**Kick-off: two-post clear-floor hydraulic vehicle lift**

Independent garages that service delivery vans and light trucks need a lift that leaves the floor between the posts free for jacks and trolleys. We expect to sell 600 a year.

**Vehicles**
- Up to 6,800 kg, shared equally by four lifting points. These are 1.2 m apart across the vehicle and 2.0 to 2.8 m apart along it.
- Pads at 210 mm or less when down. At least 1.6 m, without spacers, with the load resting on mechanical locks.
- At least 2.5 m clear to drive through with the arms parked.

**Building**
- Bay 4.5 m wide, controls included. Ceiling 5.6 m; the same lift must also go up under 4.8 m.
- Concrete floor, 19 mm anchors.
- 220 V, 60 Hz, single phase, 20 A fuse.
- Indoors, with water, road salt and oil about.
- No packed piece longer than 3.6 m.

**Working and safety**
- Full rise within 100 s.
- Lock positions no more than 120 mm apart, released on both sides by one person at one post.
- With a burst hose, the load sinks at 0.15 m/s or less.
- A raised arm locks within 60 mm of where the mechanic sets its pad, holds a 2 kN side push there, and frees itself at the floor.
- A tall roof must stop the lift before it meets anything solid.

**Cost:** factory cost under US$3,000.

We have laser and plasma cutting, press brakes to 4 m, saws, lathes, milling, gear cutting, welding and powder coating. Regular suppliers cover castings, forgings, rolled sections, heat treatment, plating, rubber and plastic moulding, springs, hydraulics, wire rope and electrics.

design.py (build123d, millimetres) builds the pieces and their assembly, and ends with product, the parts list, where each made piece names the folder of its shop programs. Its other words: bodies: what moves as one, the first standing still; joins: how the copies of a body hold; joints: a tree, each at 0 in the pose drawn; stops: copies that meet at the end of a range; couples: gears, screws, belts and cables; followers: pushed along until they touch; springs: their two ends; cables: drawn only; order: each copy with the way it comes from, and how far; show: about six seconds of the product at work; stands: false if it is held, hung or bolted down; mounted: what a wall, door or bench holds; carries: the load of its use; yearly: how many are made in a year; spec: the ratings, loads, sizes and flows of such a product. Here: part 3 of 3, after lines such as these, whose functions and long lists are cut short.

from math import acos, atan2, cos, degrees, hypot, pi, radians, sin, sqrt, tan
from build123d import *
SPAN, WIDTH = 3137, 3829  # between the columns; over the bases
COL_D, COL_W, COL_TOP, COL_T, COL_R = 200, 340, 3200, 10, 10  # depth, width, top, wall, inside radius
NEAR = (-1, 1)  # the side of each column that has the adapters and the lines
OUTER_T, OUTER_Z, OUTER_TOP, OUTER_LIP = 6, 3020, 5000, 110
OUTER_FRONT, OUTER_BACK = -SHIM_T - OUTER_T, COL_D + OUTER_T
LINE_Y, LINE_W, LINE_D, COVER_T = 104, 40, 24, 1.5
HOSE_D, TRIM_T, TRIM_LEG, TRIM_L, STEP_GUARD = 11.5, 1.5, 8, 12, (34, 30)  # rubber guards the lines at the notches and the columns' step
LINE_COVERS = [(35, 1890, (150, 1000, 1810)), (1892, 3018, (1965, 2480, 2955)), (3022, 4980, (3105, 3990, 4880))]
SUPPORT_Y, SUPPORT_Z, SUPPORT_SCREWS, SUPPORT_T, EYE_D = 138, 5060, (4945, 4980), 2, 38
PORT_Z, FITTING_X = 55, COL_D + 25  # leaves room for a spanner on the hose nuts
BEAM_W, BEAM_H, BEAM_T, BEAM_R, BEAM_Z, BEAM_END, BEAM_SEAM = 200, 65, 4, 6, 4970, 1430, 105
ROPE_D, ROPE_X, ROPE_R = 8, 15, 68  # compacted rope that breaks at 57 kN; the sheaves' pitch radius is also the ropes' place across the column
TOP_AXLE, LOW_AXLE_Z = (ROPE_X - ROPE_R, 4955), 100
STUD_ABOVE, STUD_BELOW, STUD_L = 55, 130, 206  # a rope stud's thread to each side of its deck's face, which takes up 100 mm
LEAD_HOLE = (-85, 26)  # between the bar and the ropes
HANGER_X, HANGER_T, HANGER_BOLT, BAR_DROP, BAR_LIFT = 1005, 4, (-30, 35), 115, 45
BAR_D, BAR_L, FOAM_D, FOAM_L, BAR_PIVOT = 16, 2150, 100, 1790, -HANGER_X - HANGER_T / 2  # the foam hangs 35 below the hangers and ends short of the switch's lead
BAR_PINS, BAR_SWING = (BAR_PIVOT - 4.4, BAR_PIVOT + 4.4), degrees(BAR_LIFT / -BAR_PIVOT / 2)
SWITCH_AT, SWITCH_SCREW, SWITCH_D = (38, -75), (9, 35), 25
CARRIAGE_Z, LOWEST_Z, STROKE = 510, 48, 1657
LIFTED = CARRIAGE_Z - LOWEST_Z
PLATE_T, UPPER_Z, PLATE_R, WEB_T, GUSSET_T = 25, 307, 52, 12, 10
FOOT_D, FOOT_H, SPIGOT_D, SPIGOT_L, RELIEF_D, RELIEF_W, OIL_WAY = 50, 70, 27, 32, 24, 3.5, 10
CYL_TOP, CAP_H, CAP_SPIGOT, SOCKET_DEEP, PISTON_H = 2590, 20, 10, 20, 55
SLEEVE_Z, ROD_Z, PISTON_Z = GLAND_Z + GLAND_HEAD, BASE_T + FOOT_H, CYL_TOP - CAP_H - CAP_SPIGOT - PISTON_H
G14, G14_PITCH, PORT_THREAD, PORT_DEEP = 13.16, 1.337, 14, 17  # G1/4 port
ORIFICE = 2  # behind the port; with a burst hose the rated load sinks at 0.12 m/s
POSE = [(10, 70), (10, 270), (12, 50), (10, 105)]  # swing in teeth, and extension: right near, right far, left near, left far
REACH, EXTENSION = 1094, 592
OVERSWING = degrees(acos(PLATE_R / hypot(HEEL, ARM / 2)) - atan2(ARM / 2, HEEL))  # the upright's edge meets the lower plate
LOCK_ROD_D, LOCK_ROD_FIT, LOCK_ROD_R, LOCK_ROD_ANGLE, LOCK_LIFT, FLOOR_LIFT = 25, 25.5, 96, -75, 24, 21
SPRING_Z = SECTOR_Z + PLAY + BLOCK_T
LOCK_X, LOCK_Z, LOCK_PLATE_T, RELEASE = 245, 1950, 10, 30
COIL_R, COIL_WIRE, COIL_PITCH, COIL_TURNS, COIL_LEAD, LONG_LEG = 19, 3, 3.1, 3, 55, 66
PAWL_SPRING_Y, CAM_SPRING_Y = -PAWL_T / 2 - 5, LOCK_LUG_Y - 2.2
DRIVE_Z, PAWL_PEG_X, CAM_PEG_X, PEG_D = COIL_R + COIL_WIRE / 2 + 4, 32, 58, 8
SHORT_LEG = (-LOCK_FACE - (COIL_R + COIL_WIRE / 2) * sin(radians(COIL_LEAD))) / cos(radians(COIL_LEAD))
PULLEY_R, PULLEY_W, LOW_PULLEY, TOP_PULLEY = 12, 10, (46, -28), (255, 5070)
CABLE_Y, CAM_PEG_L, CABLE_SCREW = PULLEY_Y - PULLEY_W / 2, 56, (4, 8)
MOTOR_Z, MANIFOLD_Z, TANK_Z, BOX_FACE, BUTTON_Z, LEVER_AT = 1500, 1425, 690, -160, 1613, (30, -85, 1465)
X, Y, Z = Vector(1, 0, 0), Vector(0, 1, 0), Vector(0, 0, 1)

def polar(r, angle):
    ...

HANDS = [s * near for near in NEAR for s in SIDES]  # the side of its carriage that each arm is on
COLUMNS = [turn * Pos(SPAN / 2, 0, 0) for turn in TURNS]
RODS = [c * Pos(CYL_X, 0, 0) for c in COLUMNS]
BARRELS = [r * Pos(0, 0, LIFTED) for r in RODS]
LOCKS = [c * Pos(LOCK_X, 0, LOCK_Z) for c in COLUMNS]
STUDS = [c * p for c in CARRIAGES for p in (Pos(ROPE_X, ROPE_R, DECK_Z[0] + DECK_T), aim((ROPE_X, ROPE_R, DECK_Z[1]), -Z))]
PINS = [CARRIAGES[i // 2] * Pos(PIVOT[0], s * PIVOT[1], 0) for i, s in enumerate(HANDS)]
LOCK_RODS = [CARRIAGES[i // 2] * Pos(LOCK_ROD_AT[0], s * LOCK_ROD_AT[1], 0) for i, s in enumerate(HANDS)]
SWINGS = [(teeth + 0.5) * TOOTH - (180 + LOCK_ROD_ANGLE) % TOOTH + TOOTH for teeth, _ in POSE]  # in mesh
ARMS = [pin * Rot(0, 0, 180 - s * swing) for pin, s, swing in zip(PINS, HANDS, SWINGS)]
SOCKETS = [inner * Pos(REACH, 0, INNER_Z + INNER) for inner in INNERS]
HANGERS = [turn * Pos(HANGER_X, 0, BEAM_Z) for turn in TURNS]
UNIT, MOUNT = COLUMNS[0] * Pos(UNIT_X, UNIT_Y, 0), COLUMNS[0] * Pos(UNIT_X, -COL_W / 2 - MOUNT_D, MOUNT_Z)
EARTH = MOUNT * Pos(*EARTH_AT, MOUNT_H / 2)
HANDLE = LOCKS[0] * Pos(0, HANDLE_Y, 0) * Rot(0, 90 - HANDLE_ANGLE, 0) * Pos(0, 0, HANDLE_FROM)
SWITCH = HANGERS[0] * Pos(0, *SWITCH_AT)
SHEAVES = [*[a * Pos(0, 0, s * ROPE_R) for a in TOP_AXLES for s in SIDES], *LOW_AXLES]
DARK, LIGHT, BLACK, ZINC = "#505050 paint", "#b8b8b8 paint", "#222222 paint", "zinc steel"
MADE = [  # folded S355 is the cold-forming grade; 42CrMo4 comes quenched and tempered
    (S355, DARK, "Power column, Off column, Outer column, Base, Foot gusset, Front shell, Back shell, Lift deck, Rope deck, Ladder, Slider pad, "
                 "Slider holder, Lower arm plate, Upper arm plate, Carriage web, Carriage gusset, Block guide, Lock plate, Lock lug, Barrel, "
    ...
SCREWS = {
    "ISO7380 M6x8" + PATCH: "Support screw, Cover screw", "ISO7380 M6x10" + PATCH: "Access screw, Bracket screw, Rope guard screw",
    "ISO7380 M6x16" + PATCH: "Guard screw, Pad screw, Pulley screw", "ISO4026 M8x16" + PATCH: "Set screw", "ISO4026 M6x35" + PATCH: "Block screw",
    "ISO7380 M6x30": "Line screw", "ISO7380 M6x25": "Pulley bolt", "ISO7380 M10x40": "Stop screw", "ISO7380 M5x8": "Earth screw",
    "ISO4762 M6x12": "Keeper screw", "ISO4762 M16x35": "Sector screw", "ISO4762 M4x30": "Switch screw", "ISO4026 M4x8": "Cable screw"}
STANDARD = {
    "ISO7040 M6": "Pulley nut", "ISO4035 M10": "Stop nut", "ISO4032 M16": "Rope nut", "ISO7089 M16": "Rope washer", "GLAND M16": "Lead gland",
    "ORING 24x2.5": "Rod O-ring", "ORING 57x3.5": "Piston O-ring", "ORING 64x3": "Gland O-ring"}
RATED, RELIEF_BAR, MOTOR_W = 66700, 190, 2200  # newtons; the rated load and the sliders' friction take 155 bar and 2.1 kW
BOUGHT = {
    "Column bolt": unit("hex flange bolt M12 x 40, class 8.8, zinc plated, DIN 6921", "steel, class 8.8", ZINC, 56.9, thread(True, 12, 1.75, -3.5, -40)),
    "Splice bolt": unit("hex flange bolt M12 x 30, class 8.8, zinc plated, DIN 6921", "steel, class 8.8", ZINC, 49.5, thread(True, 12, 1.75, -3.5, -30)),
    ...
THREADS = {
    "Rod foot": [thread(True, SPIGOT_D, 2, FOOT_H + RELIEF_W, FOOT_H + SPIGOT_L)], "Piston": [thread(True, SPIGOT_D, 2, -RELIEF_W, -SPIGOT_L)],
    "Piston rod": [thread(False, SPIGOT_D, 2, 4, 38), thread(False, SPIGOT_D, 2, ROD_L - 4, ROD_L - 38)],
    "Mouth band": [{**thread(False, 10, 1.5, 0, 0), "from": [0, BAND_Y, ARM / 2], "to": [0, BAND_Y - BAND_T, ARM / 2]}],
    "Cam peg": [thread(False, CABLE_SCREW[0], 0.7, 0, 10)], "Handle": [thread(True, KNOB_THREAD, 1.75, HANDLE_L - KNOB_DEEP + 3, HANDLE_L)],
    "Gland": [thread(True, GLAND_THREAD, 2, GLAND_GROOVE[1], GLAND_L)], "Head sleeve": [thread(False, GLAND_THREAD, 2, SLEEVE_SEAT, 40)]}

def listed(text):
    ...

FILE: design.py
pieces = {name: {"folder": name.lower().replace(" ", "_").replace("-", "_"), "material": material, "finish": finish,
                 **({"threads": THREADS[name]} if name in THREADS else {})} for material, finish, text in MADE for name in listed(text)}
pieces |= {name: {"bought": size, "finish": "zinc flake steel"} for size, text in SCREWS.items() for name in listed(text)}
pieces |= {name: {"bought": size} for size, text in STANDARD.items() for name in listed(text)}
pieces |= {name: entry for text, entry in BOUGHT.items() for name in listed(text)}

# Copies to a column, carriage, arm or axle, where there is more than one
EACH = {name: n for n, text in {
    2: "Foot gusset, Sheave lug, Lock lug, Support screw, Bracket screw, Short spacer, Keeper screw, Hanger bolt, Hanger nut, Bar pin, Switch screw, "
       "Rope deck, Carriage gusset, Splice shim, Rope stud, Rope washer, Rod O-ring, Rod ring, Cable gland",
    3: "Sector screw, Pad screw, Edge trim",
    4: "Slider pad, Slider holder, Access screw, Rope nut, Cover screw, Unit bolt, Unit nut, Block guide, Stop lug, Rope guard screw",
    6: "Guard screw, Splice bolt, Splice nut", 8: "Slider", 9: "Line screw, Line spacer", 12: "Column bolt, Column nut"}.items() for name in listed(text)}

TWO, FOUR, COLUMN = range(2), range(4), ("Power column-1", "Off column-1")


def of(k, text):
    """The copies of the listed pieces in set k; a name with its number stands for itself."""
    return [c for name in listed(text) for n in [EACH.get(name, 1)]
            for c in ([name] if name[-1].isdigit() else [f"{name}-{k * n + i + 1}" for i in range(n)])]


def join(kind, k, first, others):
    return [[a, b, kind] for a in of(k, first) for b in of(k, others)]

def point(frame, *p):
    return [round(v, 3) for v in (frame * Pos(*p)).position]


def along(frame, way):
    return [round(v, 5) for v in (Rot(*frame.orientation) * Pos(way)).position]


def joint(name, kind, on, frame, axis, span=None, **more):
    return {"name": name, "type": kind, "on": on, "moves": name, "at": point(frame, 0, 0, 0), "axis": along(frame, axis),
            **({"range": span} if span else {}), **more}


def steps(frame, k, *entries):
    """An entry is names and the moves that take their copies out, in turn: a vector, a list of vectors, or a word."""
    found = []
    for text, *moves in entries:
        names = [text] if text[0] == "@" else of(k, text)
        for i, move in enumerate(moves or [None]):
            step = {"put": names[i::len(moves) or 1]}
            if isinstance(move, Vector):
                step |= {"from": along(frame, move.normalized()), "travel": move.length}
            elif isinstance(move, list):
                step["path"] = [along(frame, m) for m in move]
            elif move:
                step |= move
            found.append(step)
    return found


def group(name, frame, k, *entries):
    return {"group": name, "steps": steps(frame, k, *entries)}


OPENED = {"in_place": "opened"}
bodies = {"frame": []}
joins = join("weld", 0, COLUMN[0], "Unit mount") + join("weld", 0, "Short beam", "Beam splice") + join("weld", 0, "Release cam", "Handle")
joins += join("weld", 0, "Lock lug-3", "Low pulley bracket") + join("press", 0, "Shut-off bar", "Foam sleeve, Bar pin")
joins += join("clamp", 0, "Edge trim", "Lower line cover")
joints, stops, springs, followers, couples, order = [], [], [], [], [], []

for k in TWO:  # all welds are MIG
    carriage, pawl, cam, half = f"carriage {k + 1}", f"pawl {k + 1}", f"cam {k + 1}", ("Short beam-1", "Long beam-1")[k]
    bodies[carriage] = of(k, "Front shell, Back shell, Lift deck, Rope deck, Ladder, Slider pad, Slider holder, Slider, Lower arm plate, Upper arm plate, "
                             "Carriage web, Carriage gusset, Block guide, Door guard, Guard screw, Access cover, Access screw, Rope stud, Rope washer, Rope nut, "
                             "Barrel, Barrel cap, Head sleeve, Gland, Gland O-ring, Wiper, Bleed seal, Bleed plug")
    bodies[pawl], bodies[cam] = of(k, "Pawl, Pawl peg"), of(k, "Release cam, Cam peg, Cable screw" + ", Handle, Handle knob" * (k == 0))
    for first, others in (
            ("Base", COLUMN[k] + ", Foot gusset, Adapter rack, Cylinder seat, Sheave lug"), (COLUMN[k], "Foot gusset, Lock plate"),
            ("Lock plate", "Lock lug"), ("Outer column", "Cross strap"), ("Plain cheek, Keeper cheek", half + ", Apron"),
            ("Front shell", "Back shell, Lift deck, Rope deck, Lower arm plate, Upper arm plate, Carriage web, Carriage gusset"),
            ("Back shell", "Lift deck, Rope deck, Ladder, Slider pad"), ("Upper arm plate", "Carriage web, Carriage gusset"),
            ("Lower arm plate", "Carriage web, Block guide"), ("Barrel", "Barrel cap, Head sleeve"), ("Piston rod", "Stop collar"),
            ("Release cam", "Cam peg")):
        joins += join("weld", k, first, others)
    joins += [[*two, "weld"] for two in zip(of(k, "Slider pad"), of(k, "Slider holder"))]
    joins += join("press", k, "Pawl", "Pawl peg") + join("press", k, "Gland", "Wiper")
    joins += join("glue", k, "Step guard", "Outer column")  # acrylic adhesive
    joins += join("rests", k, "Lift deck", "Head sleeve") + join("rests", k, "Rod foot", "Base")
    # Oil trapped by the check valve holds a carriage, and its pawl when parked; it comes down only with the handle pulled
    joints += [joint(carriage, "slide", "frame", BARRELS[k], Z, [-LIFTED, STROKE - LIFTED], holds_by=of(k, "Barrel, Piston seal")),
               joint(pawl, "hinge", "frame", LOCKS[k], Y, [0, RELEASE]), joint(cam, "hinge", "frame", LOCKS[k], Y, [0, RELEASE])]
    stops += [{"joint": carriage, "at": -LIFTED, "between": of(k, "Barrel cap, Piston")},
              {"joint": carriage, "at": STROKE - LIFTED, "between": of(k, "Gland, Stop collar")},
              *[{"joint": cam, "at": at, "between": of(k, "Release cam, Lock plate")} for at in (0, RELEASE)]]
    followers.append({"joint": pawl, "between": of(k, "Pawl, Ladder, Cam peg"), "toward": -1})
couples += [{"follows": "carriage 2", "drive": "carriage 1", "ratio": 1, "cable": True},
            {"follows": "cam 2", "drive": "cam 1", "ratio": 1, "cable": True}]
for n, (k, body, x, y) in enumerate(((0, "pawl 1", PAWL_PEG_X, PAWL_SPRING_Y), (1, "pawl 2", PAWL_PEG_X, PAWL_SPRING_Y), (1, "cam 2", CAM_PEG_X, CAM_SPRING_Y))):
    tip = Vector(*polar(COIL_R, 90 + COIL_LEAD)) + Vector(*polar(SHORT_LEG, 180 + COIL_LEAD))
    springs.append({"copy": f"Lock spring-{n + 1}", "to": [body, point(LOCKS[k], x, y, COIL_R)],
                    "from": ["frame", point(LOCKS[k], tip.X, y - (COIL_TURNS + COIL_LEAD / 360) * COIL_PITCH, tip.Y)]})

for i in FOUR:
    carriage, arm, inner, rod = f"carriage {i // 2 + 1}", f"arm {i + 1}", f"inner arm {i + 1}", f"restraint {i + 1}"
    swing, out = SWINGS[i], POSE[i][1]
    bodies[carriage] += of(i, "Rod spring")
    bodies[f"pin {i + 1}"] = of(i, "Arm pin, Pin ring")
    bodies[arm] = of(i, "Outer arm, Upright, Lower ear, Arm strap, Arm web, Mouth band, Stop nut, Stop screw, Sector, Sector screw")
    bodies[inner] = of(i, "Inner arm, Socket, Wear pad, Stop lug, Long adapter, Pad stem, Pad disc, Rubber pad, Pad screw")
    bodies[rod] = of(i, "Lock rod, Lock block, Block screw, Rod ring, Pull ring")
    for first, others in (("Outer arm", "Upright, Arm strap, Arm web, Mouth band"), ("Upright", "Lower ear, Arm strap, Arm web"),
                          ("Arm strap", "Arm web"), ("Inner arm", "Socket, Wear pad, Stop lug"), ("Pad disc", "Pad stem")):
        joins += join("weld", i, first, others)
    joins += join("linked", i, "Pull ring", "Lock rod")
    joins += join("snap", i, "Pin ring", "Arm pin") + join("snap", i, "Rod ring", "Lock rod")
    stack = [f"Adapter rack-{i // 2 + 1}", f"Long adapter-{i + 5}", *of(i, "Short adapter, Middle adapter")]
    joins += [[b, a, "rests"] for a, b in zip(stack, stack[1:])]
    # Pads and adapters also swivel in their sockets and lift out
    joins += join("rests", i, "Long adapter", "Inner arm") + join("rests", i, "Pad disc", "Long adapter")
    span = [-OVERSWING - swing, 90 + OVERSWING - swing]
    joints += [joint(rod, "slide", carriage, LOCK_RODS[i], Z, [0, LOCK_LIFT]), joint(f"pin {i + 1}", "hinge", carriage, PINS[i], Z),
               joint(arm, "hinge", carriage, PINS[i], Z * -HANDS[i], span, after={rod: FLOOR_LIFT}, holds_by=of(i, "Lock block, Sector")),
               joint(inner, "slide", arm, SOCKETS[i], X, [-out, EXTENSION - out])]
    plates = of(i // 2, "Lower arm plate, Upper arm plate")
    stops += [*[{"joint": arm, "at": at, "between": [f"Upright-{i + 1}", plates[0]]} for at in span],
              *[{"joint": rod, "at": at, "between": list(two)} for at, *two in zip((LOCK_LIFT, 0), of(i, "Rod ring"), plates)],
              {"joint": inner, "at": -out, "between": of(i, "Inner arm, Upright")},
              {"joint": inner, "at": EXTENSION - out, "between": [f"Stop lug-{4 * i + 1}", f"Stop screw-{i + 1}"]}]
    springs.append({"copy": f"Rod spring-{i + 1}", "from": [rod, point(LOCK_RODS[i], 0, 0, SPRING_Z)], "to": [carriage, point(LOCK_RODS[i], 0, 0, UPPER_Z)]})
    followers.append({"joint": rod, "between": [f"Lock rod-{i + 1}", f"Base-{i // 2 + 1}"], "toward": -1})

for n, place in enumerate(SHEAVES):
    bodies[f"sheave {n + 1}"] = of(n, "Sheave, Bush")
    joins += join("press", n, "Bush", "Sheave")
    joints.append(joint(f"sheave {n + 1}", "hinge", "frame", place, Z))

bodies |= {"bar": of(0, "Shut-off bar, Foam sleeve, Bar pin"), "trip": ["Switch lever-1"], "button": ["Up button-1"],
           "lever": of(0, "Lowering lever, Lever knob")}
joints += [joint("bar", "hinge", "frame", Pos(BAR_PIVOT, 0, BEAM_Z - BAR_DROP), -Y, [0, BAR_SWING], holds_by="load", slack=True),
           joint("trip", "hinge", "frame", SWITCH * Pos(-SWITCH_D, 0, 0), -X, [0, 90]),
           joint("button", "slide", "frame", UNIT * Pos(0, BOX_FACE, BUTTON_Z), Y, [0, 4]), joint("lever", "hinge", "frame", UNIT * Pos(LEVER_AT), X, [0, 10])]
stops += [{"joint": "bar", "at": at, "between": ["Shut-off bar-1", "Switch hanger-1"]} for at in (0, BAR_SWING)]
followers.append({"joint": "trip", "between": ["Switch lever-1", "Shut-off bar-1"], "toward": -1})

# ---- Order of assembly; the ropes are reeved once the beam is up, before the bottom sheaves and the rope guards go in
UP, IN, OUT = Z * 300, X * -300, X * 300
for i in FOUR:
    order += [group(f"outer arm {i}", ARMS[i], i, ("Outer arm",), ("Upright", IN), ("Lower ear", IN), ("Arm web", Y * 200), ("Arm strap", UP),
                    ("Mouth band", -UP), ("Sector", IN), ("Sector screw", [Z * 45, IN])),
              group(f"inner arm {i}", ARMS[i], i, ("Inner arm",), ("Socket", OUT), ("Wear pad", UP), ("Stop lug", Y * 100, Y * -100)),
              group(f"pad {i}", ARMS[i], i, ("Pad disc",), ("Pad stem", -UP), ("Rubber pad", UP), ("Pad screw", UP))]
for k in TWO:
    c, near = COLUMNS[k], Y * NEAR[k]
    order += [
        group(f"barrel {k}", c, k, ("Barrel",), ("Head sleeve", -UP), ("Barrel cap", UP), ("Bleed seal", UP), ("Bleed plug", UP)),
        group(f"gland {k}", c, k, ("Gland",), ("Wiper", -UP), ("Gland O-ring", UP)),
        group(f"piston {k}", c, k, ("Piston",), ("Guide ring", OPENED), ("Piston O-ring", UP), ("Piston seal", UP), (f"Rod O-ring-{2 * k + 2}", -UP)),
        group(f"foot {k}", c, k, ("Rod foot",), (f"Rod O-ring-{2 * k + 1}", UP)),
        group(f"cylinder {k}", c, k, ("Piston rod",), ("Stop collar", Z * 900), (f"@piston {k}", UP), (f"@barrel {k}", Z * 2500),
              (f"@gland {k}", Z * -900), (f"@foot {k}", -UP)),
        group(f"carriage {k}", c, k, ("Front shell",), ("Lift deck, Rope deck", OUT), ("Back shell", OUT), ("Ladder", OUT), ("Slider pad", Y * 100, Y * -100),
              ("Slider holder", Y * 100, Y * -100), ("Lower arm plate", IN), ("Carriage web", IN), ("Block guide", UP), ("Upper arm plate", IN),
              ("Carriage gusset", Y * 200, Y * -200),
              ("Slider", Y * 100, Y * 100, Y * -100, Y * -100), (f"@cylinder {k}", Z * -2700)),
        *[group(f"sheave {n}", SHEAVES[n], n, ("Sheave",), ("Bush", UP)) for n in (2 * k, 2 * k + 1, 4 + k)],
        group(f"pawl {k}", c, k, ("Pawl",), ("Pawl peg", Y * -100)),
        group(f"cam {k}", c, k, ("Release cam",), ("Cam peg", Y * 100), *[("Handle", Y * 100)] * (k == 0), ("Cable screw", Y * 100)),
        group(f"outer column {k}", c, k, ("Outer column",), ("Cross strap", IN)),
        group(f"column {k}", c, k, ("Base",), ("Cylinder seat, Sheave lug, Adapter rack", UP), (COLUMN[k], UP), ("Foot gusset", UP), ("Lock plate", OUT),
              ("Lock lug", OUT), ("Low pulley bracket-1", OUT) if k else ("Unit mount", near * 100),
              (f"@carriage {k}", Z * 3300), (("Oil tee-1", "Oil elbow-1")[k], OUT)),
        group(f"beam half {k}", c, k, (("Short beam-1", "Long beam-1")[k],), *[("Beam splice", UP)] * (k == 0), ("Plain cheek", Y * 100),
              ("Keeper cheek", Y * -100), ("Apron", -UP), (f"@sheave {2 * k}", OUT), (f"@sheave {2 * k + 1}", OUT),
              ("Long spacer, Short spacer", OUT), ("Top axle", Y * -300), ("Keeper", [X * -10, Y * -100]), ("Keeper screw", Y * -100))]
order += [group("line cover", Pos(), 0, ("Lower line cover",), ("Edge trim", Z * -20, Z * 20, Z * -20)),
          group("bar", Pos(), 0, ("Shut-off bar",), ("Foam sleeve", X * 2200), ("Switch hanger", OUT), ("Pivot hanger", IN), ("Bar pin", Y * 100)),
          group("beam", Pos(), 0, ("@beam half 1",), ("@beam half 0", UP), ("Splice bolt", *[w * 100 for w in (Y, Y, -Y, -Y, -Z, -Z)]),
                ("Splice nut", *[[w * 30, UP] for w in (-Y, -Y, Y, Y, Z, Z)]), ("@bar", -UP), ("Lead gland", UP),
                *[(", ".join(of(0, name) + of(1, name)), way) for name, way in (("Hanger bolt", Z * -200), ("Hanger nut", UP))],
                ("Limit switch, Switch lever", [Z * 12, Y * 200]), ("Switch screw", [X * -35, Y * 200]))]
for k in TWO:
    bolt, nut = of(k, "Column bolt"), of(k, "Column nut")
    order += steps(COLUMNS[k], k, (f"@column {k}", *[OUT] * k), (f"@outer column {k}", UP), ("Splice shim", -UP), ("Tie plate", IN),
                   (", ".join(bolt[:4]), IN), (", ".join(bolt[4:8]), OUT), (", ".join(nut[:4]), [X * 40, Z * 2100]), (", ".join(nut[4:8]), [X * -40, Z * 2100]))
order += steps(Pos(), 0, ("@beam", Z * 400))
for k in TWO:
    nut, window = of(k, "Rope nut"), [Y * -ROPE_R, IN]
    order += steps(COLUMNS[k], k, (", ".join(of(k, "Column bolt")[8:]), [X * -45, Y * 200], [X * -45, Y * 200], [X * -45, Y * -200], [X * -45, Y * -200]),
                   (", ".join(of(k, "Column nut")[8:]), [X * 40, UP]),
                   (", ".join(nut[1::2]), [Z * -5, *window], [UP, IN]), ("Rope stud", [Z * -800, IN], [UP, IN]),
                   ("Rope washer", [Z * 60, *window], [Z * -60, *window]), (", ".join(nut[::2]), [Z * 56, *window], [Z * -56, *window]),
                   (f"@sheave {4 + k}", [Z * 130, IN]), ("Bottom axle", IN), (f"Keeper-{k + 3}", [Z * -10, IN]), (", ".join(of(k + 2, "Keeper screw")), IN),
                   ("Rope guard", UP), ("Rope guard screw", Y * 100, Y * -100),
                   ("Door guard", IN), ("Guard screw", IN), ("Access cover", IN), ("Access screw", IN),
                   ("Lock spring" + ", Lock spring-3" * k, OUT), ("Pawl spacer", [Y * 26, OUT]), ("Cam spacer", [Y * -26, OUT]),
                   (f"@pawl {k}", OUT), (f"@cam {k}", OUT), ("Lock pin", Y * -300), ("Set screw", OUT),
                   ("Top pulley bracket", OUT), ("Bracket screw", OUT), ("Cable pulley" + ", Cable pulley-3" * k, OUT),
                   ("Pulley bolt" + ", Pulley screw-1" * k, [Y * -27, Z * -30, OUT]), ("Pulley nut", Y * 50),
                   ("Hose support", OUT), ("Support screw", OUT), ("Grommet", OUT),
                   (("Power lock cover-1", "Off lock cover-1")[k], [X * 10, Z * 300, OUT]), ("Cover screw", OUT),
                   ("Line spacer, Step guard", OUT), (("@line cover", "Lower line cover")[k], OUT),
                   ("Middle line cover, Upper line cover", OUT), ("Line screw", OUT))
order += steps(Pos(), 0, ("Motor, Switch box, Up button, Cable gland, Manifold, Lowering lever, Lever knob, Tank, Tank cap", Y * -500),
               ("Unit bolt", [Y * 26, OUT], [Y * 26, OUT], [Y * 26, IN], [Y * 26, IN]), ("Unit nut", [Y * -15, OUT], [Y * -15, OUT], [Y * -15, IN], [Y * -15, IN]))
order += steps(Pos(), 0, ("Earth lug", OUT), ("Earth screw", [Z * 12, OUT]))
order += steps(HANDLE, 0, ("Handle knob", Z * 100))
for i in FOUR:
    order += steps(ARMS[i], i, (f"@outer arm {i}", OUT), ("Arm pin", Z * 400), ("Pin ring", Z * -100), (f"@inner arm {i}", X * 1000), ("Stop nut", Y * 100),
                   ("Stop screw", Y * 100), ("Long adapter", UP), (f"@pad {i}", UP), (f"Long adapter-{i + 5}", UP), ("Short adapter", UP), ("Middle adapter", UP))
    order += steps(PINS[i], i, ("Lock block", [Z * 40, IN]), ("Rod spring", IN), ("Lock rod", Z * 1200),
                   ("Block screw", X * -100), ("Rod ring", Z * -100, [Z * 40, IN]), ("Pull ring", OPENED))


# ---- Ropes, hoses and wires
def run(*stations):
    """A station is a body, a frame, a point and a direction."""
    return [[body, point(frame, *p), along(frame, way)] for body, frame, p, way in stations]


def rope(k):
    """From carriage k under its bottom sheave, over the beam and down to the other carriage."""
    a, b, (x, z) = COLUMNS[k], COLUMNS[1 - k], TOP_AXLE
    return run((f"carriage {k + 1}", STUDS[2 * k], (0, 0, -STUD_L), -Z), ("frame", a, (ROPE_X, ROPE_R, LOW_AXLE_Z), -Z),
               ("frame", a, (ROPE_X, 0, LOW_AXLE_Z - ROPE_R), -Y), ("frame", a, (ROPE_X, -ROPE_R, LOW_AXLE_Z), Z), ("frame", a, (ROPE_X, -ROPE_R, z), Z),
               ("frame", a, (x, -ROPE_R, z + ROPE_R), -X), ("frame", b, (x, ROPE_R, z + ROPE_R), X), ("frame", b, (ROPE_X, ROPE_R, z), -Z),
               (f"carriage {2 - k}", STUDS[3 - 2 * k], (0, 0, -STUD_L), Z))


def behind(k, *stations):
    """Stations on column k; y, in points and directions, counts toward the side that has the lines."""
    return [("frame", COLUMNS[k], (x, NEAR[k] * y, z), Vector(a, NEAR[k] * b, c).normalized()) for (x, y, z), (a, b, c) in stations]


def overhead(k, lane, off, beam):
    """Up a lane of the covers, aslant through the hose support, and in a wide loop over the rope guard into the beam."""
    y, z = SUPPORT_Y + off, SUPPORT_Z - off / 2
    return behind(k, ((HOSE_X + OUTER_T, lane, OUTER_Z), Z), ((OUTER_BACK + 15, lane, LINE_COVERS[2][1]), Z), ((OUTER_BACK + 1, y, z), (-2, 1, 2)),
                  ((OUTER_BACK - 70, y, z + 21), (-8, -3, -1)), ((TOP_AXLE[0], beam, BEAM_Z + BEAM_H + 17), (-6, 0, -1)), ((-330, beam, BEAM_Z + 16), -X))


def cross_over(k):
    return overhead(k, OUTER_LINE, 3, 36) + behind(k, ((-530, 56, BEAM_Z + 16), -X))


def backward(stations):
    return [(body, frame, p, -way) for body, frame, p, way in reversed(stations)]


HOSE_X, LEAD_X, TOP_X, TOP_Z = COL_D + 7.5, COL_D + 18, *TOP_PULLEY
INNER_LINE, OUTER_LINE, LANE_CHANGE = LINE_Y - 11, LINE_Y + 11, (1560, 1740)  # only the lead passes over a hose
TO_PORT = [((HOSE_X, OUTER_LINE, 140), -Z), ((HOSE_X + 4, 80, 70), (1, -7, -5)), ((FITTING_X, 32, PORT_Z), -Y)]

# The hoses are compact DN6 ones (SAE 100R8) for 350 bar and bends of 50 mm radius; they end in swept steel elbows
cables = [{"d": ROPE_D, "finish": ZINC, "through": rope(k)} for k in TWO] + [
    {"d": HOSE_D, "finish": "black rubber", "through": run(  # pump to tee
        ("frame", UNIT, (115, 30, LEVER_AT[2]), X), ("frame", UNIT, (135, 50, LEVER_AT[2]), Y),
        *behind(0, ((COL_D + 9, 135, 1445), (0, -2, -3)), ((HOSE_X, OUTER_LINE, 1385), -Z), *TO_PORT))},
    {"d": HOSE_D, "finish": "black rubber", "through": run(  # tee to the far cylinder
        *behind(0, ((FITTING_X, 0, PORT_Z + 32), Z), ((HOSE_X, INNER_LINE, 245), Z), ((HOSE_X, INNER_LINE, LANE_CHANGE[0]), Z),
                ((HOSE_X, OUTER_LINE, LANE_CHANGE[1]), Z)), *cross_over(0), *backward(cross_over(1)),
        *behind(1, *TO_PORT))},
    {"d": 8, "finish": "black rubber", "through": run(  # switch box to limit switch, which opens the contactor's coil: two cores and earth
        ("frame", UNIT, (103, -130, 1748), X), ("frame", UNIT, (125, -30, 1580), -Z),
        *behind(0, ((COL_D + 30, 240, 1495), (-1, -4, 0)), ((COL_D + 7, 135, 1505), (0, -3, 1)), ((LEAD_X, OUTER_LINE - 3, LANE_CHANGE[0] + 20), Z),
                ((LEAD_X, INNER_LINE, LANE_CHANGE[1]), Z), ((HOSE_X + OUTER_T, INNER_LINE, LINE_COVERS[0][1]), Z)),
        *overhead(0, INNER_LINE, -7, 18), ("frame", HANGERS[0], (LEAD_HOLE[0] + 35, LEAD_HOLE[1], 66), -X),
        ("frame", HANGERS[0], (*LEAD_HOLE, 31), -Z), ("frame", HANGERS[0], (*LEAD_HOLE, -10), -Z),
        ("frame", SWITCH, (-SWITCH_D - 10, 45, 30), X), ("frame", SWITCH, (-SWITCH_D / 2, 15, 25), -Y))},
    {"d": 4, "finish": "green plastic", "through": run(  # switch box's earth terminal to the frame
        ("frame", UNIT, (103, -130, 1754), X), ("frame", UNIT, (125, 0, 1790), Y), ("frame", EARTH, (17, 0, 2.2), -X))},
    {"d": 10, "finish": "black rubber", "through": run(  # switch box to motor
        ("frame", UNIT, (-103, -130, 1748), -X), ("frame", UNIT, (-135, -125, 1820), Z), ("frame", UNIT, (-40, -97, 1885), X))},
    {"d": 12, "finish": "black rubber", "through": run(  # mains lead 3 x 2.5 mm2; it runs on to the site's isolator with its 20 A fuse
        ("frame", UNIT, (0, -130, 1518), -Z), ("frame", UNIT, (-85, -125, 1395), -Z - X))},
    {"d": 2, "finish": ZINC, "through": run(  # lock release; the handle draws 32 mm, and the far pawl is clear after 12
        ("cam 1", LOCKS[0], (CAM_PEG_X, CABLE_Y, DRIVE_Z), Z), ("frame", COLUMNS[0], (TOP_X + PULLEY_R, CABLE_Y, TOP_Z), Z),
        ("frame", COLUMNS[0], (TOP_X, CABLE_Y, TOP_Z + PULLEY_R), -X), ("frame", COLUMNS[1], (TOP_X, CABLE_Y, TOP_Z + PULLEY_R), X),
        ("frame", COLUMNS[1], (TOP_X + PULLEY_R, CABLE_Y, TOP_Z), -Z), ("frame", LOCKS[1], (LOW_PULLEY[0] - PULLEY_R, CABLE_Y, LOW_PULLEY[1]), -Z),
        ("frame", LOCKS[1], (CAM_PEG_X, CABLE_Y, LOW_PULLEY[1]), Z), ("cam 2", LOCKS[1], (CAM_PEG_X, CABLE_Y, DRIVE_Z), Z))}]

product = {
    "name": "Two-post clear-floor hydraulic vehicle lift, 6,800 kg", "yearly": 600,
    "pieces": pieces, "bodies": bodies, "joins": joins, "joints": joints, "stops": stops, "couples": couples, "followers": followers,
    "springs": springs, "cables": cables, "order": order,
    "stands": False, "mounted": ["Base-1", "Base-2"],  # by six site-fitted floor anchors each
    "carries": [{"on": [f"Rubber pad-{i + 1}"], "newtons": RATED / 4} for i in FOUR],
    "show": [{"move": {f"inner arm {i + 1}": 300 for i in FOUR}, "seconds": 0.8}, {"move": {"button": 4}, "seconds": 0.2},
             {"move": {"carriage 1": 1100}, "seconds": 2.2}, {"move": {"button": 0, "cam 1": RELEASE, "lever": 10}, "seconds": 0.5},
             {"move": {"carriage 1": 0}, "seconds": 1.8}, {"move": {"cam 1": 0, "lever": 0}, "seconds": 0.5}],
    "spec": {"size": [WIDTH, None, None], "volts": 220, "watts": MOTOR_W,  # the width is over the bases
             "loads": [{"in": "Barrel-1", "bar": RELIEF_BAR}, {"joint": "cam 1", "newtons": 300}],
             # the oil's way is given from the rod foot, just behind its fitting
             "flows": [{"of": "oil", "bar": RELIEF_BAR, "bore": ORIFICE, "in": point(RODS[1], FOOT_D / 2 - PORT_THREAD, 0, PORT_Z), "out": point(RODS[1], 0, 0, PISTON_Z + PISTON_H + 40)}],
             "work": [{"drive": "carriage 1", "by": "fluid", "out": "carriage 2", "travel": STROKE}]}}
